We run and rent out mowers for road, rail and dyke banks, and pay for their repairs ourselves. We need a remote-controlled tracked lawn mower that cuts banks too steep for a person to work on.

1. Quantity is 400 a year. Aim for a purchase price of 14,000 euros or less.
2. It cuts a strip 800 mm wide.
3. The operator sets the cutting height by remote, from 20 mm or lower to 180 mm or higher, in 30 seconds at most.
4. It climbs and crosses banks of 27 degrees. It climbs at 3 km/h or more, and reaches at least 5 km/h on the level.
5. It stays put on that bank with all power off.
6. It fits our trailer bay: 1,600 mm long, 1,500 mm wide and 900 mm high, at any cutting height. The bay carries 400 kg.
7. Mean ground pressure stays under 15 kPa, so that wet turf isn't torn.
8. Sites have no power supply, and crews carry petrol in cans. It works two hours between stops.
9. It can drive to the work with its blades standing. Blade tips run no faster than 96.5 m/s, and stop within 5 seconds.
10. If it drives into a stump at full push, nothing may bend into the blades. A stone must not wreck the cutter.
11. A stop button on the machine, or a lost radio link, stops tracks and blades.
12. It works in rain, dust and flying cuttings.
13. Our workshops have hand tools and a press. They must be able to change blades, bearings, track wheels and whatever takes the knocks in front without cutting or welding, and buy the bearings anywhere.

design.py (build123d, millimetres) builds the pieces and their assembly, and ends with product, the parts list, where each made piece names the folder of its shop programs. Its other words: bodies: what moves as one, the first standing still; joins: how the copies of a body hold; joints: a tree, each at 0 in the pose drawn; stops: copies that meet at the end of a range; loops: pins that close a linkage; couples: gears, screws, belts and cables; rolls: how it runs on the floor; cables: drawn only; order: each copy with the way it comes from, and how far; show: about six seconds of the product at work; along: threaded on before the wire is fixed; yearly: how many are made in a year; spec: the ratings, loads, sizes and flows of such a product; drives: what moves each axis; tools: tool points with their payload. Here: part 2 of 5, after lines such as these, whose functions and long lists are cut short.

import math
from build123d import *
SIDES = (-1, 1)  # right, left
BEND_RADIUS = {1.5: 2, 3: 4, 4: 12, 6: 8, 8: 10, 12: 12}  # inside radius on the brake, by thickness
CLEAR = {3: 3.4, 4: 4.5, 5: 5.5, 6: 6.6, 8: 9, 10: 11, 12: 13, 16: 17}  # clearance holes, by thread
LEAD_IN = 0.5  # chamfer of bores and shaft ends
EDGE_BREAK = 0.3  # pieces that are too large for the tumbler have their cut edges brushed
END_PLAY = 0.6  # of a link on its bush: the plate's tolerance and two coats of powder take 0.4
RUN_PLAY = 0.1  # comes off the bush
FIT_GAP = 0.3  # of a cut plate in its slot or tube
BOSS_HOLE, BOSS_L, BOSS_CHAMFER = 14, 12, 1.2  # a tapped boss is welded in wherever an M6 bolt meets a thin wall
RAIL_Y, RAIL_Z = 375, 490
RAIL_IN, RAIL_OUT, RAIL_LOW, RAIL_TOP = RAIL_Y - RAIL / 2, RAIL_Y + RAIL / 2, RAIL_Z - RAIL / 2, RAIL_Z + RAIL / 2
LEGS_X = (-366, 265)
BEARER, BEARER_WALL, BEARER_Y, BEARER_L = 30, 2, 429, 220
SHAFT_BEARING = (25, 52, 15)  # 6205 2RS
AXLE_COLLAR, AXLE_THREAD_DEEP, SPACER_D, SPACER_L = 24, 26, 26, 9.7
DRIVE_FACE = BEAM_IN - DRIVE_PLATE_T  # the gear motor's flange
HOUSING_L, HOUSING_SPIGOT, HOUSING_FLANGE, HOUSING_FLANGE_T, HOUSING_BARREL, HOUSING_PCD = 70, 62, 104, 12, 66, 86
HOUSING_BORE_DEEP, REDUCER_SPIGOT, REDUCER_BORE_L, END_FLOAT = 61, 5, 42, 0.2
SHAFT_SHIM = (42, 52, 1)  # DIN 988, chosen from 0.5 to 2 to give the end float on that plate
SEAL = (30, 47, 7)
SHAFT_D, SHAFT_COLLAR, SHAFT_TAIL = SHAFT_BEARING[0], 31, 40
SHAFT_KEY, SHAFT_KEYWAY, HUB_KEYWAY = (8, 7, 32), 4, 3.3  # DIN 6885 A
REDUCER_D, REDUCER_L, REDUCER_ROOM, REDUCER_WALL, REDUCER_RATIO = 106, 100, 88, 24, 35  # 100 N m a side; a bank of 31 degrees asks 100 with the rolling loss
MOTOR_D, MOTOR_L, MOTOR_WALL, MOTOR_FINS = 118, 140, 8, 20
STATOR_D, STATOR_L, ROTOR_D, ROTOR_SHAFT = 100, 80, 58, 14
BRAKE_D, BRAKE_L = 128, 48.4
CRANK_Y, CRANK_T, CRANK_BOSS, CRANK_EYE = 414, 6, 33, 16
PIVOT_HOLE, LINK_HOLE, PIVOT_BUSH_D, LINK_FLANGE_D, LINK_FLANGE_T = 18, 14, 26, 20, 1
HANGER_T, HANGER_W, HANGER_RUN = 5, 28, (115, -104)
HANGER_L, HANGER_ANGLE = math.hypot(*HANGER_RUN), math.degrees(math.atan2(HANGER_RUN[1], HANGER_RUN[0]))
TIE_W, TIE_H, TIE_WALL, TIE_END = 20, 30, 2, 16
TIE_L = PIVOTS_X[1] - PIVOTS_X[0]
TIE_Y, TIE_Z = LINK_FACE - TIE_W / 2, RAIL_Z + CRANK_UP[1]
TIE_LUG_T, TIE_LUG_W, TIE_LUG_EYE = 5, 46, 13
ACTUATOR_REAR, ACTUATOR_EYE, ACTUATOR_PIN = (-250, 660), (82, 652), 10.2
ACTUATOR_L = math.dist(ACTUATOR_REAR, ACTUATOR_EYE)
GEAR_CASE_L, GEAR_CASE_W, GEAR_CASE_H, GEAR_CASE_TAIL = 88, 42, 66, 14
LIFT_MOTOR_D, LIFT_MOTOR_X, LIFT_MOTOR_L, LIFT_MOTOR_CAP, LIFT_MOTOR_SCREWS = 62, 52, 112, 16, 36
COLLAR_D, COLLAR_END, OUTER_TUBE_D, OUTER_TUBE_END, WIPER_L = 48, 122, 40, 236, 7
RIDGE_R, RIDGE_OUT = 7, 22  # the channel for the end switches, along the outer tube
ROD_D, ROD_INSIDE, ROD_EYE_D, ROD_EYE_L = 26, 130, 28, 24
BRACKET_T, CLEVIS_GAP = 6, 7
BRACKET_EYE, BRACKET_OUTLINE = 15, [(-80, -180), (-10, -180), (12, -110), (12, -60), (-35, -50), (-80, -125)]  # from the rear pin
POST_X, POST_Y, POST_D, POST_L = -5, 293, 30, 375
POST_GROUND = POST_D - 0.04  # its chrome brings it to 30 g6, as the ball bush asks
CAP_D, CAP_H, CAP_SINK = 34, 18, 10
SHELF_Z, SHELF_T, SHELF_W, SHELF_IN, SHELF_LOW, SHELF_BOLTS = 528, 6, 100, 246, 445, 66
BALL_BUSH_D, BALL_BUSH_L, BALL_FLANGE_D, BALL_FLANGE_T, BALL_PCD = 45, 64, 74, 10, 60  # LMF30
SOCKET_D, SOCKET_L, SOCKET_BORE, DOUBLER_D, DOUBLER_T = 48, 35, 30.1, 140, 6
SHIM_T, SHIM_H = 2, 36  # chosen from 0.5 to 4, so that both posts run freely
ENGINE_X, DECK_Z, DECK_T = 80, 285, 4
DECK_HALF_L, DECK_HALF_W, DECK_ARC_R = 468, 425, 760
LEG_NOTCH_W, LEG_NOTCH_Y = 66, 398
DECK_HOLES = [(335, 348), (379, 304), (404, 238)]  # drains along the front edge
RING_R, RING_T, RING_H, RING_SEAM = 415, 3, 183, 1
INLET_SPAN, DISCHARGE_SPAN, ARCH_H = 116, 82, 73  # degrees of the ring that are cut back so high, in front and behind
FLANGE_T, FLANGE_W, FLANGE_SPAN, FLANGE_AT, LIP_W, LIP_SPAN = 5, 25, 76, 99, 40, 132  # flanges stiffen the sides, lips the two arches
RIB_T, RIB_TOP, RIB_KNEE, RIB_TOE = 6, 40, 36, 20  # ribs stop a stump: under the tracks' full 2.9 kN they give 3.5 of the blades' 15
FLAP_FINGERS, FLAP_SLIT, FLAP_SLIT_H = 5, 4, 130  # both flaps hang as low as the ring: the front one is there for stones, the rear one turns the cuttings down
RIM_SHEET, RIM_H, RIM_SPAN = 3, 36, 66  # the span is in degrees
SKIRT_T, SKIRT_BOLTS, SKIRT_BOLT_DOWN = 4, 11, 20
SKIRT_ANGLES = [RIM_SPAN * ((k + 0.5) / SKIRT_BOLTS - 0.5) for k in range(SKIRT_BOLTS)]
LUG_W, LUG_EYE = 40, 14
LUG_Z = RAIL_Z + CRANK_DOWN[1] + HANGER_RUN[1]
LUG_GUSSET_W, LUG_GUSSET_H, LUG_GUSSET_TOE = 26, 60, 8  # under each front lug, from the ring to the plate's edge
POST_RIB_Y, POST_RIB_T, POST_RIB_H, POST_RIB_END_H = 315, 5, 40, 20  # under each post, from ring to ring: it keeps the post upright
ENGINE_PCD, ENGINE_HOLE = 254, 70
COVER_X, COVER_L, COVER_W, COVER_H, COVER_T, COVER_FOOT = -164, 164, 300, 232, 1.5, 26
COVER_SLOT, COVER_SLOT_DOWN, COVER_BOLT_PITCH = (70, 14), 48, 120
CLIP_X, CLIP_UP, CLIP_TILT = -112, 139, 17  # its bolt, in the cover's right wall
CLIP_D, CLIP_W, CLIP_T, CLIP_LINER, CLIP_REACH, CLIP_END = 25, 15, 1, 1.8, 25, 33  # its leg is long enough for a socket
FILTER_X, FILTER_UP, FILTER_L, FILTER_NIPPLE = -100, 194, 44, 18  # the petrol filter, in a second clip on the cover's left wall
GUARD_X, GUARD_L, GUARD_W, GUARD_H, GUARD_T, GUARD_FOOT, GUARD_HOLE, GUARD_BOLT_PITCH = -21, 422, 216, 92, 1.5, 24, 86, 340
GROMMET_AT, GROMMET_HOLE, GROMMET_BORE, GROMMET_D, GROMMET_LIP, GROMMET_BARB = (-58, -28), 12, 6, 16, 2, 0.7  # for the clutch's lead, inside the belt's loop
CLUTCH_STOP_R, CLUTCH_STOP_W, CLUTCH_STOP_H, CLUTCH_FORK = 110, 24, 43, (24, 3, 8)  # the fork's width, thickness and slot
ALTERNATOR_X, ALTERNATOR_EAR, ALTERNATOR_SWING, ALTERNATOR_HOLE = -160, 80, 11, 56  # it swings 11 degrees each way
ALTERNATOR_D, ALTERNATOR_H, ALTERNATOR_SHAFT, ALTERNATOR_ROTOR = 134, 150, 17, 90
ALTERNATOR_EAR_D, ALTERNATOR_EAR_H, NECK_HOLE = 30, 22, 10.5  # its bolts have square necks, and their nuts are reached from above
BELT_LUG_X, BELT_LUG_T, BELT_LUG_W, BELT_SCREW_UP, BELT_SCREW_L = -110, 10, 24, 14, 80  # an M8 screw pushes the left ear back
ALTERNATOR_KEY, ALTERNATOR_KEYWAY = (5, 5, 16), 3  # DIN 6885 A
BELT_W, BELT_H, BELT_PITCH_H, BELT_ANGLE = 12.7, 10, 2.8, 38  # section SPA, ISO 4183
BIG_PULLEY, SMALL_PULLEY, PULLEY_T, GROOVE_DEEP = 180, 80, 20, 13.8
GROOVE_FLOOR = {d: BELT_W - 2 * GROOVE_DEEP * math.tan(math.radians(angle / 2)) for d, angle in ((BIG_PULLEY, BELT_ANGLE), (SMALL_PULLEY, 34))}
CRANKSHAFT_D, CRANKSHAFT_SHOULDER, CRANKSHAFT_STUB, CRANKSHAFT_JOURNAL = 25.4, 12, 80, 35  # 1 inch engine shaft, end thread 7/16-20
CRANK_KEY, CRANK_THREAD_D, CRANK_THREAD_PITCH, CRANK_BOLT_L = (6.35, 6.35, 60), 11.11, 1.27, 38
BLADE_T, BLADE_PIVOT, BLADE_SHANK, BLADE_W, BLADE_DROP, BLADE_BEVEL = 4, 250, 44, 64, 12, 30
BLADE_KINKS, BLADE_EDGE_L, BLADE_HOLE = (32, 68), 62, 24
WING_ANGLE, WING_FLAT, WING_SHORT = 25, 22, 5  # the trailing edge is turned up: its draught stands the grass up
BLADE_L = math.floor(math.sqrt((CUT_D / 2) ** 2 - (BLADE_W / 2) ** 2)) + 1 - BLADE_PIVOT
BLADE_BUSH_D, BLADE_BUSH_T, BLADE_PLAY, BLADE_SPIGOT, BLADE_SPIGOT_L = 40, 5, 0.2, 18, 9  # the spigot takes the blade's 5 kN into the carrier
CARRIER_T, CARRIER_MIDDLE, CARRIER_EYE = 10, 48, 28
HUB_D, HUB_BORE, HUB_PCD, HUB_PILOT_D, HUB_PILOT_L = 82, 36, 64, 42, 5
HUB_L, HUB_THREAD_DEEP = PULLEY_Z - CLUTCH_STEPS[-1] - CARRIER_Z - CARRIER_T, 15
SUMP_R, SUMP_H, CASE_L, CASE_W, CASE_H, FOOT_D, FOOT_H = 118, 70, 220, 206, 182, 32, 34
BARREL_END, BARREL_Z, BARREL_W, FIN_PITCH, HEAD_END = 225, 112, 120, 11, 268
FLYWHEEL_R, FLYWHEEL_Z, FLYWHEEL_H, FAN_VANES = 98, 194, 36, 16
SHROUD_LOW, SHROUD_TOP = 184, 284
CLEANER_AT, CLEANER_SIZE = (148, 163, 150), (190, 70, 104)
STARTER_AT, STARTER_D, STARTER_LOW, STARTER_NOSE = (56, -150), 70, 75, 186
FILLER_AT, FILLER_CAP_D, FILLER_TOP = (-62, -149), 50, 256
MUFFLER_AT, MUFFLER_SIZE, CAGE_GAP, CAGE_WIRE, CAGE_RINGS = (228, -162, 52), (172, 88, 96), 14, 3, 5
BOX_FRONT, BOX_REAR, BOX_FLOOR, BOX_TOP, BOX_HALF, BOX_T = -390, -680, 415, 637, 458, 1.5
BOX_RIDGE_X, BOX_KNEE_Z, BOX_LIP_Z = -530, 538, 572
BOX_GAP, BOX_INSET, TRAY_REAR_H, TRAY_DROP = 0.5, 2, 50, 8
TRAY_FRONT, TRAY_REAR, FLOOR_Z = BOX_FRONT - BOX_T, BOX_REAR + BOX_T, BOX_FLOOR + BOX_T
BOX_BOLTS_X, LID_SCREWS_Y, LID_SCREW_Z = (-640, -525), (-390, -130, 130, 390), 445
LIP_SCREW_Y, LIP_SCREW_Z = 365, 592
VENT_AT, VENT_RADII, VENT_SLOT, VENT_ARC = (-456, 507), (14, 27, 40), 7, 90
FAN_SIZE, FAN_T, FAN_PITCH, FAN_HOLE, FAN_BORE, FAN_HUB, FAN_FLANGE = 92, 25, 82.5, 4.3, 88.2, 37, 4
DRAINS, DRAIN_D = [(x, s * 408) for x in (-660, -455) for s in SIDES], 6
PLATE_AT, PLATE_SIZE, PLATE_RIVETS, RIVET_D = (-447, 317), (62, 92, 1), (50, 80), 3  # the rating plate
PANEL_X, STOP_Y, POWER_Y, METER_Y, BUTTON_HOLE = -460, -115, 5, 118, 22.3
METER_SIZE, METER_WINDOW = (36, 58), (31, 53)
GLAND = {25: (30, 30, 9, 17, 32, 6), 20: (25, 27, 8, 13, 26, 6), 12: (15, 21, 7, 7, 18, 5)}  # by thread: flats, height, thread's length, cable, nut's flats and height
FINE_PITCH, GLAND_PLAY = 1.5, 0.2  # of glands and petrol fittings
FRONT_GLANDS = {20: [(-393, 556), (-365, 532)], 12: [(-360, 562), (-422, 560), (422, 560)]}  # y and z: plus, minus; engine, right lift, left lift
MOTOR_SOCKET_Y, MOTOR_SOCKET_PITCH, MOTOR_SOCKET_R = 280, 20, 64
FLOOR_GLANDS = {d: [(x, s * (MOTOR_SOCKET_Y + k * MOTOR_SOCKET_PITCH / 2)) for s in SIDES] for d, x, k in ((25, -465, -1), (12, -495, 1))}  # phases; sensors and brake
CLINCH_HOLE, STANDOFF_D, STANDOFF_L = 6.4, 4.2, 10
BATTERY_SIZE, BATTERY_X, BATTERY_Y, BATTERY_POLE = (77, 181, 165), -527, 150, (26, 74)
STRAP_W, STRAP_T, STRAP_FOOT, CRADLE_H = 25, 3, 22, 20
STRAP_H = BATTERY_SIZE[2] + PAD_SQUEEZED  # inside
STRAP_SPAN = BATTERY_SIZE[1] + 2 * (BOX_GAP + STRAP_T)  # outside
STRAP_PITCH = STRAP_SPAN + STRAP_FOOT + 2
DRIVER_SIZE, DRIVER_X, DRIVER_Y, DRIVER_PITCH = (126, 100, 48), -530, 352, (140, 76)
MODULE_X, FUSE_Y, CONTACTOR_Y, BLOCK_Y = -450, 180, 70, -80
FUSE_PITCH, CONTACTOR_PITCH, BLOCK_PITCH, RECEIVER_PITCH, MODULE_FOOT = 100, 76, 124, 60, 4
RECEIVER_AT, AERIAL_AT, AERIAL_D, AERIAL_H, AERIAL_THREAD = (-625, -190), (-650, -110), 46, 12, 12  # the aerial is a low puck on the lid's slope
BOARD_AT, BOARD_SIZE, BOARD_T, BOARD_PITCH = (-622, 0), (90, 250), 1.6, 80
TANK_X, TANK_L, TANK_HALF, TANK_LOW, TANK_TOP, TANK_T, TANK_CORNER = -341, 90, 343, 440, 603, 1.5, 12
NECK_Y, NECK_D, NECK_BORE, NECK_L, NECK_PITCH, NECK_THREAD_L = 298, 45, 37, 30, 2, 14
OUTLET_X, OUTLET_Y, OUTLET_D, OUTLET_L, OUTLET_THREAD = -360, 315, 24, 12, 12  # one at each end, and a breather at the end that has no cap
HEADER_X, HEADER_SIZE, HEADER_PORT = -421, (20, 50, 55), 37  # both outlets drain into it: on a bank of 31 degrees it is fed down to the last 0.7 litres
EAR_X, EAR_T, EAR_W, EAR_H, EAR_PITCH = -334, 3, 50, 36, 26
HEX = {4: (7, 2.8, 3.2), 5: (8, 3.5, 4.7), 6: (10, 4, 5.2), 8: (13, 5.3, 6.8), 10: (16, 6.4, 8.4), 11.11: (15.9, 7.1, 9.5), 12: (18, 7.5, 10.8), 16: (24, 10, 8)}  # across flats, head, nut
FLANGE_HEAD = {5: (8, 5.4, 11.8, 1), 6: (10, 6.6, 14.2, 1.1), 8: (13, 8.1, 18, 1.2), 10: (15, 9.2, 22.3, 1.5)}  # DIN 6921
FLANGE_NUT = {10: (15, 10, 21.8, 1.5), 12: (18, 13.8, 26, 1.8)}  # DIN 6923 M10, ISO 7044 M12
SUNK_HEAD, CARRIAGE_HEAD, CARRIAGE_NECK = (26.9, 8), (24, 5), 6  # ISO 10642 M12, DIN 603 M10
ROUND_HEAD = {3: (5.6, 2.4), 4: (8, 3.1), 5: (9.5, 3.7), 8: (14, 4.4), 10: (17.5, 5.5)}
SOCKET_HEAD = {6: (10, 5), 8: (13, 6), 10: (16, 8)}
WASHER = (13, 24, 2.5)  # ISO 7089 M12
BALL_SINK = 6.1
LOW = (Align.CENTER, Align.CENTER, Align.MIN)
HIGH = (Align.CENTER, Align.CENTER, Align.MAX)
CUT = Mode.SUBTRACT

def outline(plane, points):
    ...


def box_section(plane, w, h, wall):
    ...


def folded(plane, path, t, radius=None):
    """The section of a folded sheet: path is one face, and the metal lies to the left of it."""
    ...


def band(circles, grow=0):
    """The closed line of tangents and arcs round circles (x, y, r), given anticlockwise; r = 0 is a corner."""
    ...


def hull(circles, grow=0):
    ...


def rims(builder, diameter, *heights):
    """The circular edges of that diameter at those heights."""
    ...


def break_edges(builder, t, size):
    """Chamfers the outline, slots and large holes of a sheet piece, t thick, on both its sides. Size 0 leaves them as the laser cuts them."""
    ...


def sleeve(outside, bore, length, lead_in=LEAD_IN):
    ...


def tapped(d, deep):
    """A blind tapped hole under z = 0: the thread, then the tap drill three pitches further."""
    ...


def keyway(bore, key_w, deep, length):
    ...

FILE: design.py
def make_deck_hanger():
    with BuildPart() as hanger:
        with BuildSketch():
            SlotCenterPoint((HANGER_L / 2, 0), (0, 0), HANGER_W)
        extrude(amount=HANGER_T)
        with Locations((0, 0), (HANGER_L, 0)):
            Hole(LINK_HOLE / 2)
    return hanger.part


def flanged_bush(flange_d, flange_t, hole, grip, bore, play=RUN_PLAY):
    """Clamped by its bolt; the link that is grip thick turns on it."""
    with BuildPart() as bush:
        Cylinder(flange_d / 2, flange_t, align=LOW)
        Cylinder((hole - play) / 2, flange_t + grip + END_PLAY, align=LOW)
        chamfer(bush.edges().sort_by(Axis.Z)[-1], END_PLAY / 2)
        Hole(bore / 2)
    return bush.part


def make_pivot_bush():
    return flanged_bush(PIVOT_BUSH_D, CRANK_Y - RAIL_OUT, PIVOT_HOLE, CRANK_T, 12.2)


def make_hanger_bush():
    return flanged_bush(LINK_FLANGE_D, LINK_FLANGE_T, LINK_HOLE, HANGER_T, 10.2)


def make_tie_bush():
    return flanged_bush(LINK_FLANGE_D, LINK_FLANGE_T, LINK_HOLE, TIE_W, 10.2)


def make_tie_bar():
    with BuildPart() as bar:
        extrude(box_section(Plane.YZ.offset(-TIE_END), TIE_W, TIE_H, TIE_WALL), amount=TIE_L + 2 * TIE_END)
        chamfer(bar.faces().filter_by(Axis.X).edges(), EDGE_BREAK)
        with Locations(Plane.XZ):
            with Locations((0, 0), (TIE_L, 0)):
                Hole(LINK_HOLE / 2)
    return bar.part


def make_tie_lug():
    low, high = TIE_Z - TIE_H / 2 + 3 * TIE_WALL - ACTUATOR_EYE[1], TIE_Z + TIE_H / 2 - ACTUATOR_EYE[1]
    with BuildPart() as lug:
        extrude(hull([(-TIE_LUG_W / 2, high, 0), (-TIE_LUG_W / 2, low, 0), (TIE_LUG_W / 2, low, 0), (TIE_LUG_W / 2, high, 0), (0, 0, TIE_LUG_EYE)]), amount=TIE_LUG_T)
        Hole(ACTUATOR_PIN / 2)
    return lug.part


def make_guide_bracket():
    wall = RAIL_IN - SHIM_T - POST_Y
    with BuildPart() as bracket:
        extrude(folded(Plane.YZ, [(wall, SHELF_LOW - SHELF_Z), (wall, 0), (SHELF_IN - POST_Y, 0)], SHELF_T), amount=SHELF_W / 2, both=True)
        fillet(bracket.edges().filter_by(Axis.Z).group_by(Axis.Y)[0], 2 * SHELF_T)
        Hole(BALL_BUSH_D / 2 + 0.15)
        with PolarLocations(BALL_PCD / 2, 4, 45):
            Hole(6 / 2)  # M6
        with BuildSketch(Plane.XZ):
            with Locations(*[(s * SHELF_BOLTS / 2, RAIL_Z - SHELF_Z) for s in SIDES]):
                Circle(CLEAR[8] / 2)
        extrude(amount=-wall, mode=CUT)
    return bracket.part


def make_bracket_shim():
    """Open below: it drops over the bracket's slackened bolts."""
    with BuildPart() as shim:
        with BuildSketch():
            Rectangle(SHELF_W, SHIM_H)
            with Locations(*[(s * SHELF_BOLTS / 2, -SHIM_H / 2) for s in SIDES]):
                SlotCenterToCenter(SHIM_H, CLEAR[8], rotation=90, mode=CUT)
        extrude(amount=SHIM_T)
    return shim.part


def make_guide_post():
    with BuildPart() as post:
        Cylinder(POST_GROUND / 2, POST_L, align=LOW)
        chamfer(post.edges().filter_by(GeomType.CIRCLE), 2 * LEAD_IN)
        with Locations(Pos(0, 0, POST_L), Rot(X=180)):
            add(tapped(10, AXLE_THREAD_DEEP), mode=CUT)
    return post.part


def make_post_socket():
    return sleeve(SOCKET_D, SOCKET_BORE, SOCKET_L, 2 * LEAD_IN)


def make_post_doubler():
    return sleeve(DOUBLER_D, CLEAR[10], DOUBLER_T, 0)


def make_post_cap():
    with BuildPart() as cap:
        Cylinder(CAP_D / 2, CAP_H, align=LOW)
        chamfer(cap.edges().sort_by(Axis.Z)[-1], 3)
        with Locations((0, 0, CAP_H)):
            CounterBoreHole(CLEAR[10] / 2, 17 / 2, CAP_SINK)
    return cap.part


# Deck and cutter

ARC_CENTRE = DECK_HALF_L - DECK_ARC_R
COVER_BOLTS = [(COVER_X + k * COVER_BOLT_PITCH / 2, s * (COVER_W + COVER_FOOT + 2) / 2) for s in SIDES for k in SIDES]
GUARD_BOLTS = [(GUARD_X + k * GUARD_BOLT_PITCH / 2, s * (GUARD_W + GUARD_FOOT + 2) / 2) for s in SIDES for k in SIDES]


def make_deck_plate(edge_break=EDGE_BREAK):
    with BuildPart() as plate:
        with BuildSketch() as shape:
            Rectangle(2 * DECK_HALF_L + 2, 2 * DECK_HALF_W)
            for way in SIDES:
                with Locations((way * ARC_CENTRE, 0)):
                    Circle(DECK_ARC_R, mode=Mode.INTERSECT)
            with Locations(*[(LEGS_X[1] - ENGINE_X, s * DECK_HALF_W) for s in SIDES]):
                RectangleRounded(LEG_NOTCH_W, 2 * (DECK_HALF_W - LEG_NOTCH_Y), 2 * DECK_T, mode=CUT)
            swing = CenterArc((ALTERNATOR_X - ENGINE_X, -ALTERNATOR_EAR), 2 * ALTERNATOR_EAR, 90 - ALTERNATOR_SWING, 2 * ALTERNATOR_SWING, mode=Mode.PRIVATE)
            SlotArc(swing, NECK_HOLE, mode=CUT)
            with Locations((ALTERNATOR_X - ENGINE_X, -ALTERNATOR_EAR)):
                Rectangle(NECK_HOLE, NECK_HOLE, mode=CUT)
        extrude(amount=-DECK_T)
        Hole(ENGINE_HOLE / 2)
        with PolarLocations(ENGINE_PCD / 2, 4, 45):
            Hole(CLEAR[10] / 2)
        with Locations((ALTERNATOR_X - ENGINE_X, 0)):
            Hole(ALTERNATOR_HOLE / 2)
        with Locations((GROMMET_AT[0] - ENGINE_X, GROMMET_AT[1])):
            Hole(GROMMET_HOLE / 2)
        with Locations(*[(POST_X - ENGINE_X, s * POST_Y) for s in SIDES], *[(x, s * y) for x, y in DECK_HOLES for s in SIDES]):
            Hole(CLEAR[10] / 2)
        with Locations(*[(x - ENGINE_X, y) for x, y in COVER_BOLTS + GUARD_BOLTS]):
            Hole(BOSS_HOLE / 2)
        break_edges(plate, DECK_T, edge_break)
    return plate.part


def rolled_strip(inside, t, high, span, hole=0, notches=()):
    """Hangs under z = 0, centred on +x; hole is the size of the skirt's bolt holes; notches in its lower edge are (way, degrees, height)."""

    def section(start, up, more):
        return outline(Plane.XZ.rotated((0, 0, start)), [(inside - more, -high), (inside + t + more, -high), (inside + t + more, up - high), (inside - more, up - high)])

    with BuildPart() as strip:
        revolve(section(-span / 2, high, 0), Axis.Z, span)
        for way, wide, up in notches:
            revolve(section(way - wide / 2, up, t), Axis.Z, wide, mode=CUT)
        if hole:
            with Locations(*[Rot(Z=a) * Pos(inside, 0, -SKIRT_BOLT_DOWN) * Rot(Y=90) for a in SKIRT_ANGLES]):
                Cylinder(hole / 2, 4 * t, mode=CUT)
    return strip.part


RING_SPAN = 360 - math.degrees(RING_SEAM / RING_R)
RING_ARCHES = [(0, INLET_SPAN, ARCH_H), (180, DISCHARGE_SPAN, ARCH_H)]
FLAP_SLITS = [(RIM_SPAN * (k / FLAP_FINGERS - 0.5), math.degrees(FLAP_SLIT / DECK_ARC_R), FLAP_SLIT_H) for k in range(1, FLAP_FINGERS)]


def make_deck_ring():
    with BuildPart() as ring:
        add(rolled_strip(RING_R, RING_T, RING_H, RING_SPAN, notches=RING_ARCHES))
        break_edges(ring, RING_T, EDGE_BREAK)
    return ring.part


def flat_arc(inside, wide, span, edge_break):
    """It lies on z = 0, centred on +x."""
    with BuildPart() as arc:
        revolve(outline(Plane.XZ.rotated((0, 0, -span / 2)), [(inside, 0), (inside + wide, 0), (inside + wide, FLANGE_T), (inside, FLANGE_T)]), Axis.Z, span)
        break_edges(arc, FLANGE_T, edge_break)
    return arc.part


def make_ring_flange(edge_break=EDGE_BREAK):
    return flat_arc(RING_R + RING_T, FLANGE_W, FLANGE_SPAN, edge_break)


def make_ring_lip(edge_break=EDGE_BREAK):
    return flat_arc(RING_R - LIP_W, LIP_W, LIP_SPAN, edge_break)


def make_ring_rib():
    with BuildPart() as rib:
        with BuildSketch() as shape:
            Polygon((0, 0), (0, -RING_H), (RIB_TOE, -RING_H), (RIB_KNEE, ARCH_H - RING_H), (RIB_TOP, 0), align=None)
            fillet(shape.vertices().group_by(Axis.Y)[0].sort_by(Axis.X)[-1], 2 * RIB_T)
        extrude(amount=RIB_T)
    return rib.part


def make_post_rib(edge_break=EDGE_BREAK):
    """From the ring's centre; it is notched over the doubler."""
    end, post = math.sqrt(RING_R**2 - (POST_RIB_Y + POST_RIB_T) ** 2), POST_X - ENGINE_X
    with BuildPart() as rib:
        with BuildSketch():
            Polygon((end, 0), (-end, 0), (-end, -POST_RIB_END_H), (post - DOUBLER_D / 2, -POST_RIB_H), (post + DOUBLER_D / 2, -POST_RIB_H), (end, -POST_RIB_END_H), align=None)
            with Locations((post, 0)):
                Rectangle(DOUBLER_D, 2 * DOUBLER_T, mode=CUT)
        extrude(amount=POST_RIB_T)
        break_edges(rib, POST_RIB_T, edge_break)
    return rib.part


def make_lug_gusset():
    with BuildPart() as gusset:
        with BuildSketch():
            Polygon((0, 0), (0, -LUG_GUSSET_H), (LUG_GUSSET_TOE, -LUG_GUSSET_H), (LUG_GUSSET_W, -LUG_GUSSET_TOE), (LUG_GUSSET_W, 0), align=None)
        extrude(amount=RIB_T)
    return gusset.part


def make_deck_rim():
    with BuildPart() as rim:
        add(rolled_strip(DECK_ARC_R - RIM_SHEET, RIM_SHEET, RIM_H, RIM_SPAN, CLEAR[5]))
        break_edges(rim, RIM_SHEET, EDGE_BREAK)
    return rim.part


def make_deck_flap():
    return rolled_strip(DECK_ARC_R, SKIRT_T, RING_H, RIM_SPAN, CLEAR[5], FLAP_SLITS)


def make_clutch_stop():
    with BuildPart() as stop:
        with BuildSketch() as shape:
            Rectangle(CLUTCH_STOP_W, CLUTCH_STOP_H, align=(Align.CENTER, Align.MAX))
            fillet(shape.vertices().group_by(Axis.Y)[0], RIB_T)
        extrude(amount=RIB_T)
    return stop.part


def make_belt_lug():
    with BuildPart() as lug:
        extrude(hull([(-BELT_LUG_W / 2, -BELT_SCREW_UP, 0), (BELT_LUG_W / 2, -BELT_SCREW_UP, 0), (0, 0, BELT_LUG_W / 2)]), amount=BELT_LUG_T)
        Hole(8 / 2)  # M8
    return lug.part


def make_deck_lug():
    low = DECK_Z - LUG_Z
    with BuildPart() as lug:
        extrude(hull([(-LUG_W / 2, low, 0), (LUG_W / 2, low, 0), (0, 0, LUG_EYE)]), amount=CRANK_T)
        Hole(CLEAR[10] / 2 - 0.25)
    return lug.part


def hat(width, high, foot, t, length):
    """A top-hat section along x that stands on z = 0; width and high are its outside."""
    half = width / 2
    with BuildPart() as part:
        extrude(folded(Plane.YZ, [(half + foot, t), (half, t), (half, high), (-half, high), (-half, t), (-half - foot, t)], t), amount=length / 2, both=True)
    return part.part


def make_alternator_cover(edge_break=EDGE_BREAK):
    with BuildPart() as cover:
        add(hat(COVER_W, COVER_H, COVER_FOOT, COVER_T, COVER_L))
        with BuildSketch(Plane.XZ):
            with Locations((0, COVER_H - COVER_SLOT_DOWN)):
                SlotOverall(*COVER_SLOT)
        extrude(amount=COVER_W, both=True, mode=CUT)
        with Locations(*[Pos(CLIP_X - COVER_X, s * COVER_W / 2, up) * Rot(X=-90 * s) for s, up in zip(SIDES, (CLIP_UP, FILTER_UP))]):
            Hole(CLEAR[6] / 2, 2 * COVER_T)
        with Locations(*[(x - COVER_X, y) for x, y in COVER_BOLTS]):
            Hole(CLEAR[6] / 2)
        break_edges(cover, COVER_T, edge_break)
    return cover.part


def make_belt_guard(edge_break=EDGE_BREAK):
    with BuildPart() as guard:
        add(hat(GUARD_W, GUARD_H, GUARD_FOOT, GUARD_T, GUARD_L))
        with Locations((ENGINE_X - GUARD_X, 0)):
            Hole(GUARD_HOLE / 2)
        with Locations(*[(x - GUARD_X, y) for x, y in GUARD_BOLTS]):
            Hole(CLEAR[6] / 2)
        break_edges(guard, GUARD_T, edge_break)
    return guard.part


def make_guard_end():
    with BuildPart() as end:
        with BuildSketch() as shape:
            Rectangle(GUARD_W - 2 * GUARD_T - FIT_GAP, GUARD_H - GUARD_T, align=(Align.CENTER, Align.MAX))
            fillet(shape.vertices().group_by(Axis.Y)[0], BEND_RADIUS[GUARD_T])
        extrude(amount=GUARD_T)
    return end.part


def pulley(pitch_d, bore, key, deep):
    rim, middle, floor = pitch_d / 2 + BELT_PITCH_H, PULLEY_T / 2, GROOVE_FLOOR[pitch_d]
    with BuildPart() as part:
        add(sleeve(2 * rim, bore, PULLEY_T))
        revolve(outline(Plane.XZ, [(rim, middle - BELT_W / 2), (rim, middle + BELT_W / 2), (rim - GROOVE_DEEP, middle + floor / 2), (rim - GROOVE_DEEP, middle - floor / 2)]), Axis.Z, mode=CUT)
        add(keyway(bore, key[0], deep, PULLEY_T), mode=CUT)
    return part.part


CRANK_KEYWAY = CRANK_KEY[1] / 2 + 0.2
SMALL_KEYWAY = ALTERNATOR_KEY[1] - ALTERNATOR_KEYWAY + 0.3


def make_engine_pulley():
    return pulley(BIG_PULLEY, CRANKSHAFT_D, CRANK_KEY, CRANK_KEYWAY)


def make_alternator_pulley():
    return pulley(SMALL_PULLEY, ALTERNATOR_SHAFT, ALTERNATOR_KEY, SMALL_KEYWAY)


def make_cutter_hub():
    """Four bolts clamp it between carrier and clutch; it has a pilot in each."""
    with BuildPart() as hub:
        Cylinder(HUB_D / 2, HUB_L, align=LOW)
        with Locations((0, 0, -HUB_PILOT_L)):
            Cylinder(HUB_PILOT_D / 2, HUB_L + 2 * HUB_PILOT_L, align=LOW)
        Hole(HUB_BORE / 2)
        chamfer([*rims(hub, HUB_PILOT_D, -HUB_PILOT_L, HUB_L + HUB_PILOT_L), *rims(hub, HUB_D, 0, HUB_L)], LEAD_IN)
        with PolarLocations(HUB_PCD / 2, 4, 45):
            Hole(CLEAR[8] / 2)
    return hub.part


def make_blade_carrier(edge_break=EDGE_BREAK):
    with BuildPart() as carrier:
        extrude(hull([(-BLADE_PIVOT, 0, CARRIER_EYE), (0, 0, CARRIER_MIDDLE)]), amount=CARRIER_T)
        mirror(about=Plane.YZ)
        Hole(HUB_PILOT_D / 2 + 0.1)
        with PolarLocations(HUB_PCD / 2, 4, 45):
            Hole(CLEAR[8] / 2)
        with Locations((-BLADE_PIVOT, 0), (BLADE_PIVOT, 0)):
            Hole(BLADE_SPIGOT / 2)
        break_edges(carrier, CARRIER_T, edge_break)
    return carrier.part


WING_X = (BLADE_L - BLADE_EDGE_L, BLADE_L - WING_SHORT)


def make_blade():
    """It cuts toward -y."""
    neck, heel, lean, radius = BLADE_SHANK / 2, WING_X[0], math.radians(WING_ANGLE), BEND_RADIUS[BLADE_T]
    land, bend = BLADE_T / math.tan(math.radians(BLADE_BEVEL)), (radius + BLADE_T) * math.tan(lean / 2)
    wing = [(0, -BLADE_DROP), (neck + bend, -BLADE_DROP), (neck + bend + (bend + WING_FLAT) * math.cos(lean), (bend + WING_FLAT) * math.sin(lean) - BLADE_DROP)]
    with BuildPart() as blade:
        extrude(folded(Plane.XZ, [(-neck, 0), (BLADE_KINKS[0], 0), (BLADE_KINKS[1], -BLADE_DROP), (BLADE_L, -BLADE_DROP)], BLADE_T), amount=BLADE_W / 2, both=True)
        with BuildSketch():
            Circle(neck)
            Polygon((0, -neck), (heel - 8, -neck), (heel, -BLADE_W / 2), (BLADE_L, -BLADE_W / 2), (BLADE_L, neck), (0, neck), align=None)
            Circle(BLADE_HOLE / 2, mode=CUT)
        extrude(amount=BLADE_W, both=True, mode=Mode.INTERSECT)
        extrude(folded(Plane.YZ.offset(heel), wing, BLADE_T), amount=WING_X[1] - heel, dir=(1, 0, 0))
        extrude(outline(Plane.YZ.offset(BLADE_KINKS[1]), [(-BLADE_W / 2, -BLADE_DROP), (-BLADE_W / 2, BLADE_T - BLADE_DROP), (land - BLADE_W / 2, BLADE_T - BLADE_DROP)]), amount=BLADE_L, dir=(1, 0, 0), mode=CUT)
    return blade.part


def make_blade_bush():
    """The blade turns on its shoulder, and the bolt's head lies flush in its flange."""
    shoulder = BLADE_BUSH_T + BLADE_T + END_PLAY
    with BuildPart() as bush:
        Cylinder(BLADE_BUSH_D / 2, BLADE_BUSH_T, align=LOW)
        Cylinder((BLADE_HOLE - BLADE_PLAY) / 2, shoulder, align=LOW)
        Cylinder((BLADE_SPIGOT - RUN_PLAY) / 2, shoulder + BLADE_SPIGOT_L, align=LOW)
        chamfer([*rims(bush, BLADE_SPIGOT - RUN_PLAY, shoulder + BLADE_SPIGOT_L), *rims(bush, BLADE_BUSH_D, 0)], LEAD_IN)
        with Locations(Rot(X=180)):
            CounterSinkHole(12.2 / 2, SUNK_HEAD[0] / 2, counter_sink_angle=90)
    return bush.part


# Control box and tank

STRAP_SCREWS = [(BATTERY_X, s * BATTERY_Y + k * STRAP_PITCH / 2) for s in SIDES for k in SIDES]
DRIVER_SCREWS = [(DRIVER_X + i * DRIVER_PITCH[0] / 2, s * DRIVER_Y + k * DRIVER_PITCH[1] / 2) for s in SIDES for i in SIDES for k in SIDES]
MODULE_SCREWS = [(x, y + k * pitch / 2) for x, y, pitch in ((MODULE_X, FUSE_Y, FUSE_PITCH), (MODULE_X, CONTACTOR_Y, CONTACTOR_PITCH), (MODULE_X, BLOCK_Y, BLOCK_PITCH), (*RECEIVER_AT, RECEIVER_PITCH)) for k in SIDES]
FLOOR_NUTS = STRAP_SCREWS + DRIVER_SCREWS + MODULE_SCREWS
BOARD_HOLES = [(i * BOARD_PITCH / 2, k * BOARD_PITCH) for i in SIDES for k in (-1.5, -0.5, 0.5, 1.5)]
BOARD_SCREWS = [(BOARD_AT[0] + x, BOARD_AT[1] + y) for x, y in BOARD_HOLES]
BOX_BOLTS = [(x, s * BEARER_Y) for s in SIDES for x in BOX_BOLTS_X]
LID_SCREWS = [Pos(BOX_REAR, y, LID_SCREW_Z) * Rot(Y=-90) for y in LID_SCREWS_Y] + [Pos(BOX_FRONT, s * LIP_SCREW_Y, LIP_SCREW_Z) * Rot(Y=90) for s in SIDES]
LID_PATH = [(BOX_FRONT, BOX_LIP_Z), (BOX_FRONT, BOX_TOP), (BOX_RIDGE_X, BOX_TOP), (BOX_REAR, BOX_KNEE_Z), (BOX_REAR, BOX_FLOOR + BOX_INSET)]
TRAY_PATH = [(TRAY_REAR, BOX_FLOOR + TRAY_REAR_H), (TRAY_REAR, BOX_FLOOR), (TRAY_FRONT, BOX_FLOOR), (TRAY_FRONT, BOX_TOP - TRAY_DROP)]
LID_SLOPE = math.atan2(BOX_TOP - BOX_KNEE_Z, BOX_RIDGE_X - BOX_REAR)
AERIAL = Pos(*AERIAL_AT, BOX_KNEE_Z + (AERIAL_AT[0] - BOX_REAR) * math.tan(LID_SLOPE)) * Rot(Y=-math.degrees(LID_SLOPE))

RIVETS = [Pos(PLATE_AT[0] + i * PLATE_RIVETS[0] / 2, PLATE_AT[1] + k * PLATE_RIVETS[1] / 2, BOX_TOP) for i in SIDES for k in SIDES]


def make_box_tray(edge_break=EDGE_BREAK):
    with BuildPart() as tray:
        extrude(folded(Plane.XZ, TRAY_PATH, BOX_T), amount=BOX_HALF - BOX_INSET, both=True)
        for places, d in ((FLOOR_NUTS, CLINCH_HOLE), (BOARD_SCREWS, STANDOFF_D), (BOX_BOLTS, CLEAR[8]), (DRAINS, DRAIN_D), *[(FLOOR_GLANDS[d], d + GLAND_PLAY) for d in FLOOR_GLANDS]):
            with Locations(*[(x, y, BOX_FLOOR) for x, y in places]):
                Hole(d / 2, 2 * BOX_T)
        for places, d in (([(s * LIP_SCREW_Y, LIP_SCREW_Z) for s in SIDES], CLINCH_HOLE), *[(FRONT_GLANDS[d], d + GLAND_PLAY) for d in FRONT_GLANDS]):
            with Locations(*[Pos(TRAY_FRONT, y, z) * Rot(Y=90) for y, z in places]):
                Hole(d / 2, 2 * BOX_T)
        with Locations(*[Pos(TRAY_REAR, y, LID_SCREW_Z) * Rot(Y=-90) for y in LID_SCREWS_Y]):
            Hole(CLINCH_HOLE / 2, 2 * BOX_T)
        break_edges(tray, BOX_T, edge_break)
    return tray.part


def make_box_end(edge_break=EDGE_BREAK):
    front, rear, top = TRAY_FRONT - BOX_T, TRAY_REAR + BOX_T, BOX_TOP - BOX_T
    ridge = BOX_RIDGE_X + BOX_T * math.tan(LID_SLOPE / 2)
    with BuildPart() as end:
        with BuildSketch() as shape:
            Polygon((rear, FLOOR_Z), (front, FLOOR_Z), (front, top), (ridge, top), (rear, top - (ridge - rear) * math.tan(LID_SLOPE)), align=None)
            fillet(shape.vertices(), BEND_RADIUS[BOX_T] + 1)
            with Locations(VENT_AT):
                for r in VENT_RADII:
                    gap = math.degrees((VENT_SLOT + 4) / r)
                    for turn in range(0, 360, VENT_ARC):
                        SlotArc(CenterArc((0, 0), r, turn + gap / 2, VENT_ARC - gap, mode=Mode.PRIVATE), VENT_SLOT, mode=CUT)
        extrude(amount=BOX_T)
        with Locations(VENT_AT):
            with GridLocations(FAN_PITCH, FAN_PITCH, 2, 2):
                Hole(CLEAR[4] / 2)
        break_edges(end, BOX_T, edge_break)
    return end.part


def make_box_lid(edge_break=EDGE_BREAK):
    with BuildPart() as lid:
        extrude(folded(Plane.XZ, LID_PATH, BOX_T), amount=BOX_HALF, both=True)
        with Locations((PANEL_X, STOP_Y, BOX_TOP), (PANEL_X, POWER_Y, BOX_TOP)):
            Hole(BUTTON_HOLE / 2, 2 * BOX_T)
        with Locations((PANEL_X, METER_Y, BOX_TOP)):
            Box(*METER_WINDOW, 4 * BOX_T, mode=CUT)
        with Locations(*LID_SCREWS):
            Hole(CLEAR[5] / 2 + 0.5, 2 * BOX_T)
        with Locations(AERIAL):
            Hole((AERIAL_THREAD + GLAND_PLAY) / 2, 2 * BOX_T)
        with Locations(*RIVETS):
            Hole((RIVET_D + FIT_GAP) / 2, 2 * BOX_T)
        break_edges(lid, BOX_T, edge_break)
    return lid.part


def make_battery_strap():
    with BuildPart() as strap:
        add(hat(STRAP_SPAN, STRAP_H + STRAP_T, STRAP_FOOT, STRAP_T, STRAP_W))
        with GridLocations(0, STRAP_PITCH, 1, 2):
            Hole(CLEAR[5] / 2)
    return strap.part


def make_battery_cradle():
    half = BATTERY_SIZE[0] / 2 + BOX_GAP + BOX_T
    with BuildPart() as cradle:
        extrude(folded(Plane.XZ, [(-half, CRADLE_H), (-half, 0), (half, 0), (half, CRADLE_H)], BOX_T), amount=STRAP_PITCH / 2 + STRAP_FOOT / 2, both=True)
        with GridLocations(0, STRAP_PITCH, 1, 2):
            Hole(CLEAR[5] / 2)
    return cradle.part


def make_control_board():
    with BuildPart() as board:
        with BuildSketch():
            RectangleRounded(*BOARD_SIZE, 2)
        extrude(amount=BOARD_T)
        with Locations(*BOARD_HOLES):
            Hole(3.2 / 2)
    return board.part


HEADER_PORTS = [*[Pos(0, s * HEADER_SIZE[1] / 2, -HEADER_PORT) * Rot(X=-90 * s) for s in SIDES], Pos(0, 0, -HEADER_SIZE[2]) * Rot(X=180)]


def make_tank_wrap(edge_break=EDGE_BREAK):
    front, rear = TANK_L / 2, TANK_T - TANK_L / 2
    with BuildPart() as wrap:
        extrude(folded(Plane.XY.offset(TANK_T), [(rear, -TANK_HALF), (front, -TANK_HALF), (front, TANK_HALF), (rear, TANK_HALF)], TANK_T, TANK_CORNER), amount=TANK_TOP - TANK_LOW - 2 * TANK_T)
        chamfer(wrap.edges().filter_by(Axis.Y).group_by(Axis.X)[0], BEND_RADIUS[TANK_T] * 0.6)
        break_edges(wrap, TANK_T, edge_break)
    return wrap.part


def make_tank_back(edge_break=EDGE_BREAK):
    front, high = TANK_L / 2, TANK_TOP - TANK_LOW
    with BuildPart() as back:
        extrude(folded(Plane.XZ, [(front, high), (-front, high), (-front, 0), (front, 0)], TANK_T), amount=TANK_HALF, both=True)
        fillet(back.edges().filter_by(Axis.Z).group_by(Axis.X)[-1], TANK_CORNER + TANK_T)
        with Locations((0, NECK_Y, high)):
            Hole(NECK_BORE / 2, 2 * TANK_T)
        with Locations(*[(OUTLET_X - TANK_X, s * OUTLET_Y, 0) for s in SIDES], (0, -OUTLET_Y, high)):
            Hole(OUTLET_THREAD / 2 + 1, 2 * TANK_T)
        break_edges(back, TANK_T, edge_break)
    return back.part


def make_filler_neck():
    with BuildPart() as neck:
        Cylinder(NECK_D / 2, NECK_L, align=LOW)  # M45 x 2 for the cap
        chamfer(neck.edges().sort_by(Axis.Z)[-1], 1.5)
        Hole(NECK_BORE / 2)
    return neck.part


def make_outlet_boss():
    return sleeve(OUTLET_D, OUTLET_THREAD, OUTLET_L, 0)  # M12 x 1.5


def make_fuel_header():
    """It hangs under z = 0: a port on each side for the tank's hoses, and one below for the tap."""
    with BuildPart() as header:
        Box(*HEADER_SIZE, align=HIGH)
        with Locations(Pos(0, 0, -HEADER_PORT) * Rot(X=90)):
            Hole((OUTLET_THREAD - FINE_PITCH) / 2)
        with Locations(*HEADER_PORTS[:2]):
            Hole(OUTLET_THREAD / 2, OUTLET_L)  # M12 x 1.5, all three
        with Locations(HEADER_PORTS[2]):
            Cylinder((OUTLET_THREAD - FINE_PITCH) / 2, HEADER_SIZE[2] - HEADER_PORT, align=HIGH, mode=CUT)
            Hole(OUTLET_THREAD / 2, OUTLET_L)
    return header.part


def make_tank_ear():
    with BuildPart() as ear:
        extrude(folded(Plane.YZ, [(0, EAR_H), (0, 0), (RAIL_Y + 18 - TANK_HALF, 0)], EAR_T), amount=EAR_W / 2, both=True)
        with Locations(*[(s * EAR_PITCH / 2, RAIL_Y - TANK_HALF) for s in SIDES]):
            Hole(CLEAR[6] / 2)
    return ear.part


# Bought: fasteners and machine elements


def shank(d, length):
    with BuildPart() as part:
        Cylinder(d / 2, length, align=HIGH)
        chamfer(part.edges().sort_by(Axis.Z)[0], d / 16)
    return part.part


def hexagon(flats, high):
    with BuildPart() as part:
        with BuildSketch():
            RegularPolygon(flats / 2, 6, major_radius=False)
        extrude(amount=high)
        Cone(0.48 * flats + 1.732 * high, 0.48 * flats, high, align=LOW, mode=Mode.INTERSECT)
    return part.part


def make_hex_bolt(d, length):
    with BuildPart() as bolt:
        add([hexagon(*HEX[d][:2]), shank(d, length)])
    return bolt.part


def make_flange_bolt(d, length):
    flats, high, flange, edge = FLANGE_HEAD[d]
    with BuildPart() as bolt:
        add([hexagon(flats, high), shank(d, length)])
        Cylinder(flange / 2, edge, align=LOW)
    return bolt.part


def make_socket_screw(d, length):
    head, key = SOCKET_HEAD[d]
    with BuildPart() as screw:
        Cylinder(head / 2, d, align=LOW)
        chamfer(screw.edges().sort_by(Axis.Z)[-1], d / 10)
        add(shank(d, length))
        with BuildSketch(Plane.XY.offset(d)):
            RegularPolygon(key / 2, 6, major_radius=False)
        extrude(amount=-d / 2, mode=CUT)
    return screw.part


def make_round_screw(d, length):
    head, high = ROUND_HEAD[d]
    with BuildPart() as screw:
        Cylinder(head / 2, high, align=LOW)
        fillet(screw.edges().sort_by(Axis.Z)[-1], 0.7 * high)
        add(shank(d, length))
        with BuildSketch(Plane.XY.offset(high)):
            RegularPolygon(0.3 * d, 6, major_radius=False)
        extrude(amount=-high / 2, mode=CUT)
    return screw.part


def make_sunk_screw(d, length):
    head, key = SUNK_HEAD
    with BuildPart() as screw:
        Cone(d / 2, head / 2, (head - d) / 2, align=HIGH)
        add(shank(d, length))
        with BuildSketch():
            RegularPolygon(key / 2, 6, major_radius=False)
        extrude(amount=-d / 3, mode=CUT)
    return screw.part


def make_carriage_bolt(d, length):
    head, high = CARRIAGE_HEAD
    with BuildPart() as bolt:
        Cylinder(head / 2, high, align=LOW)
        fillet(bolt.edges().sort_by(Axis.Z)[-1], 0.9 * high)
        Box(d, d, CARRIAGE_NECK, align=HIGH)
        add(shank(d, length))
    return bolt.part


def make_flange_nut(d):
    flats, high, flange, edge = FLANGE_NUT[d]
    with BuildPart() as nut:
        add(hexagon(flats, high))
        Cylinder(flange / 2, edge, align=LOW)
        Hole(d / 2)
    return nut.part


def make_rivet():
    grip, head, crown = PLATE_SIZE[2] + BOX_T, 0.875 * RIVET_D, 0.6 * RIVET_D
    ball = (head**2 + crown**2) / (2 * crown)
    with BuildPart() as rivet:
        with Locations(Pos(0, 0, crown - ball), Pos(0, 0, ball - grip - crown) * Rot(X=180)):
            Sphere(ball, arc_size1=math.degrees(math.asin(1 - crown / ball)), align=None)
        Cylinder(RIVET_D / 2, grip, align=HIGH)
    return rivet.part


def make_nut(d, nylon=True):
    flats, _, high = HEX[d]
    with BuildPart() as nut:
        add(hexagon(flats, high))
        if nylon:
            Cylinder(0.45 * flats, max(high + 0.3 * d, 5), align=LOW)
        Hole(d / 2)
    return nut.part


def make_washer():
    return sleeve(WASHER[1], WASHER[0], WASHER[2], 0)


def make_shaft_shim():
    return sleeve(SHAFT_SHIM[1] - RUN_PLAY, SHAFT_SHIM[0], SHAFT_SHIM[2], 0)


def make_grommet():
    with BuildPart() as grommet:
        Cylinder(GROMMET_D / 2, GROMMET_LIP, align=LOW)
        fillet(grommet.edges().sort_by(Axis.Z)[-1], 0.4 * GROMMET_LIP)
        Cylinder(GROMMET_HOLE / 2, DECK_T, align=HIGH)
        with Locations((0, 0, -DECK_T)):
            Cone(GROMMET_HOLE / 2 - GROMMET_BARB, GROMMET_HOLE / 2 + GROMMET_BARB, 2 * GROMMET_LIP, align=HIGH)
        Hole(GROMMET_BORE / 2)
    return grommet.part


def make_clinch_nut():
    with BuildPart() as nut:
        Cylinder(8.7 / 2, 2, align=LOW)
        Cylinder(CLINCH_HOLE / 2, 0.9, align=HIGH)
        Hole(5 / 2)
    return nut.part


def make_standoff():
    return sleeve(STANDOFF_D, 3, STANDOFF_L, 0)


def make_inner_ring(size):
    return sleeve(size[0] + 8.6, size[0], size[2], 0)


def make_outer_ring(size):
    return sleeve(size[1], size[0] + 9.2, size[2], 0)


def make_shaft_seal():
    shaft, bore, wide = SEAL[0] / 2, SEAL[1] / 2, SEAL[2]
    with BuildPart() as seal:
        revolve(outline(Plane.XZ, [(shaft + 1.5, 0), (bore, 0), (bore, wide), (bore - 2, wide), (bore - 2, 2), (shaft + 2.5, 2), (shaft + 2.5, wide - 0.5), (shaft, wide - 2)]), Axis.Z)
    return seal.part


def make_key(size):
    with BuildPart() as key:
        with BuildSketch():
            SlotOverall(size[2], size[0])
        extrude(amount=size[1])
    return key.part


def make_ball_bush():
    with BuildPart() as bush:
        with Locations((0, 0, BALL_FLANGE_T)):
            Cylinder(BALL_BUSH_D / 2, BALL_BUSH_L, align=HIGH)
            Cylinder(BALL_FLANGE_D / 2, BALL_FLANGE_T, align=HIGH)
            with PolarLocations(BALL_PCD / 2, 4, 45):
                CounterBoreHole(CLEAR[6] / 2, 11 / 2, BALL_SINK, BALL_FLANGE_T)
        chamfer(rims(bush, BALL_BUSH_D, BALL_FLANGE_T - BALL_BUSH_L) + rims(bush, BALL_FLANGE_D, BALL_FLANGE_T), 0.9)
        Hole(POST_D / 2)
    return bush.part


def make_v_belt():
    wheels = [(0, 0, BIG_PULLEY / 2), (ALTERNATOR_X - ENGINE_X, 0, SMALL_PULLEY / 2)]
    path = band(wheels)
    low = BELT_W / 2 - BELT_H * math.tan(math.radians(BELT_ANGLE / 2))
    across = Plane(path.position_at(0), x_dir=path.tangent_at(0).cross(Vector(0, 0, 1)), z_dir=path.tangent_at(0))
    with BuildPart() as belt:
        sweep(outline(across, [(BELT_PITCH_H, -BELT_W / 2), (BELT_PITCH_H, BELT_W / 2), (BELT_PITCH_H - BELT_H, low), (BELT_PITCH_H - BELT_H, -low)]), path=path)
    return belt.part


def make_gland(d):
    flats, high, thread_l, cable_d, *_ = GLAND[d]
    with BuildPart() as gland:
        Cylinder(0.48 * flats, high, align=LOW)
        fillet(gland.edges().sort_by(Axis.Z)[-1], flats / 5)
        with Locations((0, 0, 1)):  # over the sealing ring
            add(hexagon(flats, high / 5))
        with Locations((0, 0, 2 + high / 5)):  # dome nut
            add(hexagon(flats, high / 3))
        add(shank(d, thread_l))
        Hole(cable_d / 2)
    return gland.part


def make_gland_nut(d):
    with BuildPart() as nut:
        add(hexagon(*GLAND[d][4:]))
        Hole(d / 2)
    return nut.part


CLIP_R = CLIP_D / 2 + CLIP_LINER + CLIP_T


def make_cable_clip():
    """Its bolt is the z axis, and the cables run along x."""
    with BuildPart() as clip:
        with BuildSketch(Plane.YZ):
            with Locations((CLIP_REACH, 0)):
                Rectangle(CLIP_END, 2 * CLIP_T, align=(Align.MAX, Align.MIN))
            with Locations((CLIP_REACH, CLIP_R)):
                Circle(CLIP_R)
                Circle(CLIP_D / 2, mode=CUT)
        extrude(amount=CLIP_W / 2, both=True)
        Hole(6.4 / 2, 2 * CLIP_T)
    return clip.part


# Bought: travel gear motor, its flange on z = 0 and the motor toward -z

MOTOR_END = -REDUCER_L - MOTOR_L
STATOR_Z = -REDUCER_L - MOTOR_L / 2
OUTPUT_D, CARRIER_L, OUTPUT_RING = 43, 46, (55, 10)


def make_reducer_case():
    with BuildPart() as case:
        Cylinder(REDUCER_D / 2, REDUCER_L, align=HIGH)
        chamfer(case.edges().filter_by(GeomType.CIRCLE), 2)
        Cylinder(SHAFT_BEARING[1] / 2 - 0.02, REDUCER_SPIGOT, align=LOW)
        Hole(OUTPUT_D / 2 + 0.1)
        with Locations((0, 0, -REDUCER_WALL / 2)):
            Cylinder(OUTPUT_RING[0] / 2 + 0.1, OUTPUT_RING[1] + 0.04, mode=CUT)
        with Locations((0, 0, -REDUCER_WALL)):
            Cylinder(REDUCER_ROOM / 2, REDUCER_L, align=HIGH, mode=CUT)  # ring gear
        with PolarLocations(HOUSING_PCD / 2, 4, 45):
            Hole(8 / 2, 18)
    return case.part


def make_reducer_output():
    with BuildPart() as output:
        Cylinder(OUTPUT_D / 2, REDUCER_WALL + CARRIER_L, align=HIGH)
        with Locations((0, 0, -REDUCER_WALL / 2)):
            Cylinder(OUTPUT_RING[0] / 2, OUTPUT_RING[1])  # output bearing
        with Locations((0, 0, -REDUCER_WALL - 0.5)):
            Cylinder(REDUCER_ROOM / 2 - 2, CARRIER_L - 0.5, align=HIGH)  # planet carriers
        with Locations((0, 0, -REDUCER_WALL - CARRIER_L)):
            with PolarLocations(REDUCER_ROOM / 4 + ROTOR_SHAFT / 4, 3):
                Cylinder((REDUCER_ROOM - ROTOR_SHAFT) / 4 - 0.5, 20, align=HIGH)  # planets of the first stage
        with Locations((0, 0, -REDUCER_BORE_L)):
            Cylinder(SHAFT_D / 2, REDUCER_BORE_L, align=LOW, mode=CUT)
            add(keyway(SHAFT_D, SHAFT_KEY[0], HUB_KEYWAY, REDUCER_BORE_L), mode=CUT)
    return output.part


def make_motor_case():
    with BuildPart() as case:
        with BuildSketch(Plane.XY.offset(-REDUCER_L)):
            Circle(STATOR_D / 2 + 4)
            with PolarLocations(MOTOR_D / 2 - 4, MOTOR_FINS):
                Rectangle(8, 4)
        extrude(amount=-MOTOR_L)
        with Locations((MOTOR_SOCKET_R, 0, MOTOR_SOCKET_Y - DRIVE_FACE)):
            Box(22, 30, 2 * MOTOR_SOCKET_PITCH, align=(Align.MAX, Align.CENTER, Align.CENTER))  # socket for power, Hall sensors and brake
        with Locations((0, 0, STATOR_Z)):
            Cylinder(STATOR_D / 2, MOTOR_L - 2 * MOTOR_WALL, mode=CUT)
        Hole(ROTOR_SHAFT / 2 + 0.05)
    return case.part


def make_motor_stator():
    with BuildPart() as stator:
        with BuildSketch(Plane.XY.offset(STATOR_Z)):
            Circle(STATOR_D / 2)
            Circle(ROTOR_D / 2 + 0.6, mode=CUT)
            with PolarLocations(ROTOR_D / 2 + 7, 12):
                Rectangle(16, 3, mode=CUT)
        extrude(amount=STATOR_L / 2, both=True)
    return stator.part


def make_motor_rotor():
    with BuildPart() as rotor:
        with Locations((0, 0, STATOR_Z)):
            Cylinder(ROTOR_D / 2, STATOR_L)
        with Locations((0, 0, -REDUCER_WALL - CARRIER_L - 1)):
            Cylinder(ROTOR_SHAFT / 2, REDUCER_L + MOTOR_L - REDUCER_WALL - CARRIER_L + 12, align=HIGH)  # its front end is the sun gear
        with Locations((0, 0, MOTOR_END - 0.2)):
            Cylinder(BRAKE_D / 2 - 12, 6, align=HIGH)  # brake disc
    return rotor.part


def make_hall_board():
    with BuildPart() as board:
        with Locations((0, 0, MOTOR_END + MOTOR_WALL)):
            add(sleeve(ROTOR_D + 16, ROTOR_SHAFT + 16, BOARD_T, 0))
            with PolarLocations(ROTOR_D / 2 - 3, 3, angular_range=180):
                Box(2, 4, (MOTOR_L - STATOR_L) / 2 - MOTOR_WALL - 1, align=LOW)
    return board.part


def make_motor_brake():
    with BuildPart() as brake:
        with Locations((0, 0, MOTOR_END)):
            Cylinder(BRAKE_D / 2, BRAKE_L, align=HIGH)
            chamfer(brake.edges().sort_by(Axis.Z)[0], 3)
            Cylinder(BRAKE_D / 2 - 11, 6.4, align=HIGH, mode=CUT)
            Cylinder(ROTOR_SHAFT / 2 + 5, 20, align=HIGH, mode=CUT)
    return brake.part


# Bought: lift actuator. The rear pin is the origin and lies along y, the rod points to +x.


def along_x(x):
    return Locations(Pos(x, 0, 0) * Rot(Y=90))


def make_actuator_case():
    with BuildPart() as case:
        with Locations((-GEAR_CASE_TAIL, 0, 0)):
            Box(GEAR_CASE_L + GEAR_CASE_TAIL, GEAR_CASE_W, GEAR_CASE_H, align=(Align.MIN, Align.CENTER, Align.CENTER))
        chamfer(case.edges().filter_by(Axis.Y).group_by(Axis.X)[0], 30, 18)
        fillet(case.edges().filter_by(Axis.Y, reverse=True), 4)
        with along_x(GEAR_CASE_L):
            Cylinder(COLLAR_D / 2, COLLAR_END - GEAR_CASE_L, align=LOW)
        add(ridged_tube(GEAR_CASE_L, COLLAR_END - GEAR_CASE_L, 2.5, 0.2))
        with BuildPart() as motor:
            with Locations(Pos(LIFT_MOTOR_X, 0, 0) * Rot(X=-90)):
                Cylinder(LIFT_MOTOR_D / 2, LIFT_MOTOR_L, align=LOW)
            fillet(motor.edges().sort_by(Axis.Y)[-1], 6)
            with Locations(*[Pos(LIFT_MOTOR_X, y, 0) * Rot(X=-90) for y in (GEAR_CASE_W / 2 + LIFT_MOTOR_CAP / 2, LIFT_MOTOR_L - LIFT_MOTOR_CAP)]):
                add(sleeve(LIFT_MOTOR_D + 2, LIFT_MOTOR_D - 2, 1.2, 0), mode=CUT)  # seams of its two end caps
        with Locations(Pos(LIFT_MOTOR_X, -GEAR_CASE_W / 2, 0) * Rot(X=90)):
            with GridLocations(GEAR_CASE_H - 16, GEAR_CASE_H - 16, 2, 2):
                Hole(7 / 2, 3)  # the cover's sunk screws
        Box(2 * (BRACKET_EYE + 7), CLEVIS_GAP, GEAR_CASE_H, mode=CUT)  # slot for the bracket
        with Locations(Plane.XZ):
            Hole(ACTUATOR_PIN / 2, GEAR_CASE_W)
        with along_x(GEAR_CASE_L - 30):
            Cylinder(ROD_D / 2 + 0.1, COLLAR_END, align=LOW, mode=CUT)
    return case.part


def ridged_tube(start, length, grow, play):
    with BuildPart() as tube:
        with BuildSketch(Plane.YZ.offset(start)):
            Circle(OUTER_TUBE_D / 2 + grow)
            with Locations((0, -RIDGE_OUT / 2)):
                SlotCenterToCenter(RIDGE_OUT, 2 * (RIDGE_R + grow), rotation=90)
            Circle((ROD_D + play) / 2, mode=CUT)
        extrude(amount=length)
    return tube.part


def make_actuator_tube():
    return ridged_tube(COLLAR_END, OUTER_TUBE_END - COLLAR_END, 0, 0.2)


def make_actuator_wiper():
    return ridged_tube(OUTER_TUBE_END, WIPER_L, 1.5, 0.1)


def make_unit_screw(d):
    """The head of a screw that holds a bought unit together."""
    flats, high, flange, edge = FLANGE_HEAD[d]
    with BuildPart() as screw:
        add(hexagon(flats, high - edge))
        Cylinder(flange / 2, edge, align=LOW)
    return screw.part


def make_actuator_rod():
    with BuildPart() as rod:
        with along_x(OUTER_TUBE_END - ROD_INSIDE + 30):
            Cylinder(ROD_D / 2, ACTUATOR_L - ROD_EYE_L - OUTER_TUBE_END + ROD_INSIDE - 30, align=LOW)
    return rod.part


def make_actuator_eye():
    with BuildPart() as eye:
        with BuildSketch(Plane.XZ):
            add(hull([(ACTUATOR_L - ROD_EYE_L, ROD_EYE_D / 2, 0), (ACTUATOR_L - ROD_EYE_L, -ROD_EYE_D / 2, 0), (ACTUATOR_L, 0, ROD_EYE_D / 2)]))
            with Locations((ACTUATOR_L, 0)):
                Circle(ACTUATOR_PIN / 2, mode=CUT)
        extrude(amount=(TIE_W - 1) / 2, both=True)
    return eye.part


# Bought: engine and alternator, each from the middle of its base

CARBURETTOR_AT = (CLEANER_AT[0] + 20, 96, BARREL_Z)


def make_crankcase():
    with BuildPart() as case:
        Cylinder(SUMP_R, SUMP_H, align=LOW)
        with BuildSketch():
            RectangleRounded(CASE_L, CASE_W, 60)
        extrude(amount=CASE_H)
        with PolarLocations(ENGINE_PCD / 2, 4, 45):
            Cylinder(FOOT_D / 2, FOOT_H, align=LOW)
            Hole(10 / 2, FOOT_H - 6)
        with Locations(Pos(0, 0, BARREL_Z) * Rot(Y=90)):
            Cylinder(BARREL_W / 2 - 14, BARREL_END, align=LOW)
        with BuildSketch(*[Plane.YZ.offset(x) for x in range(CASE_L // 2 + 6, BARREL_END - 4, FIN_PITCH)]):
            with Locations((0, BARREL_Z)):
                RectangleRounded(BARREL_W, BARREL_W, 18)
        extrude(amount=3)
        with BuildSketch(Plane.YZ.offset(BARREL_END)):
            with Locations((0, BARREL_Z)):
                RectangleRounded(BARREL_W, BARREL_W - 10, 24)
        extrude(amount=HEAD_END - BARREL_END, taper=12)  # head and rocker cover
        with Locations(CARBURETTOR_AT):
            Box(50, 110, 56)
            with Locations((0, 48, 0)):
                Box(44, 26, CLEANER_AT[2] - BARREL_Z, align=LOW)
            Cylinder(12, 64, align=HIGH)  # solenoid valve under the float bowl: it shuts when its current fails
        with Locations((*FILLER_AT, SUMP_H - 30)):
            Cylinder(14, FILLER_TOP - SUMP_H + 12, align=LOW)
            Box(30, 70, 26, align=(Align.CENTER, Align.MIN, Align.MIN))
        with Locations((*STARTER_AT, STARTER_NOSE - 36)):
            Box(50, 70, 30, align=(Align.CENTER, Align.MIN, Align.MIN))
            Cylinder(STARTER_D / 2 + 2, 80, mode=CUT)
        with Locations(Pos(MUFFLER_AT[0] - 30, 0, BARREL_Z) * Rot(X=90)):
            Cylinder(15, -MUFFLER_AT[1] - MUFFLER_SIZE[1] / 2, align=LOW)  # exhaust pipe
        with Locations((0, 0, CASE_H)):
            with PolarLocations(FLYWHEEL_R + 16, 4, 45):
                Box(14, 14, 2 * (SHROUD_LOW - CASE_H))
        Hole(CRANKSHAFT_JOURNAL / 2 + 0.05)
    return case.part


CRANK_KEY_Z = -(CRANKSHAFT_SHOULDER + CRANKSHAFT_STUB) / 2
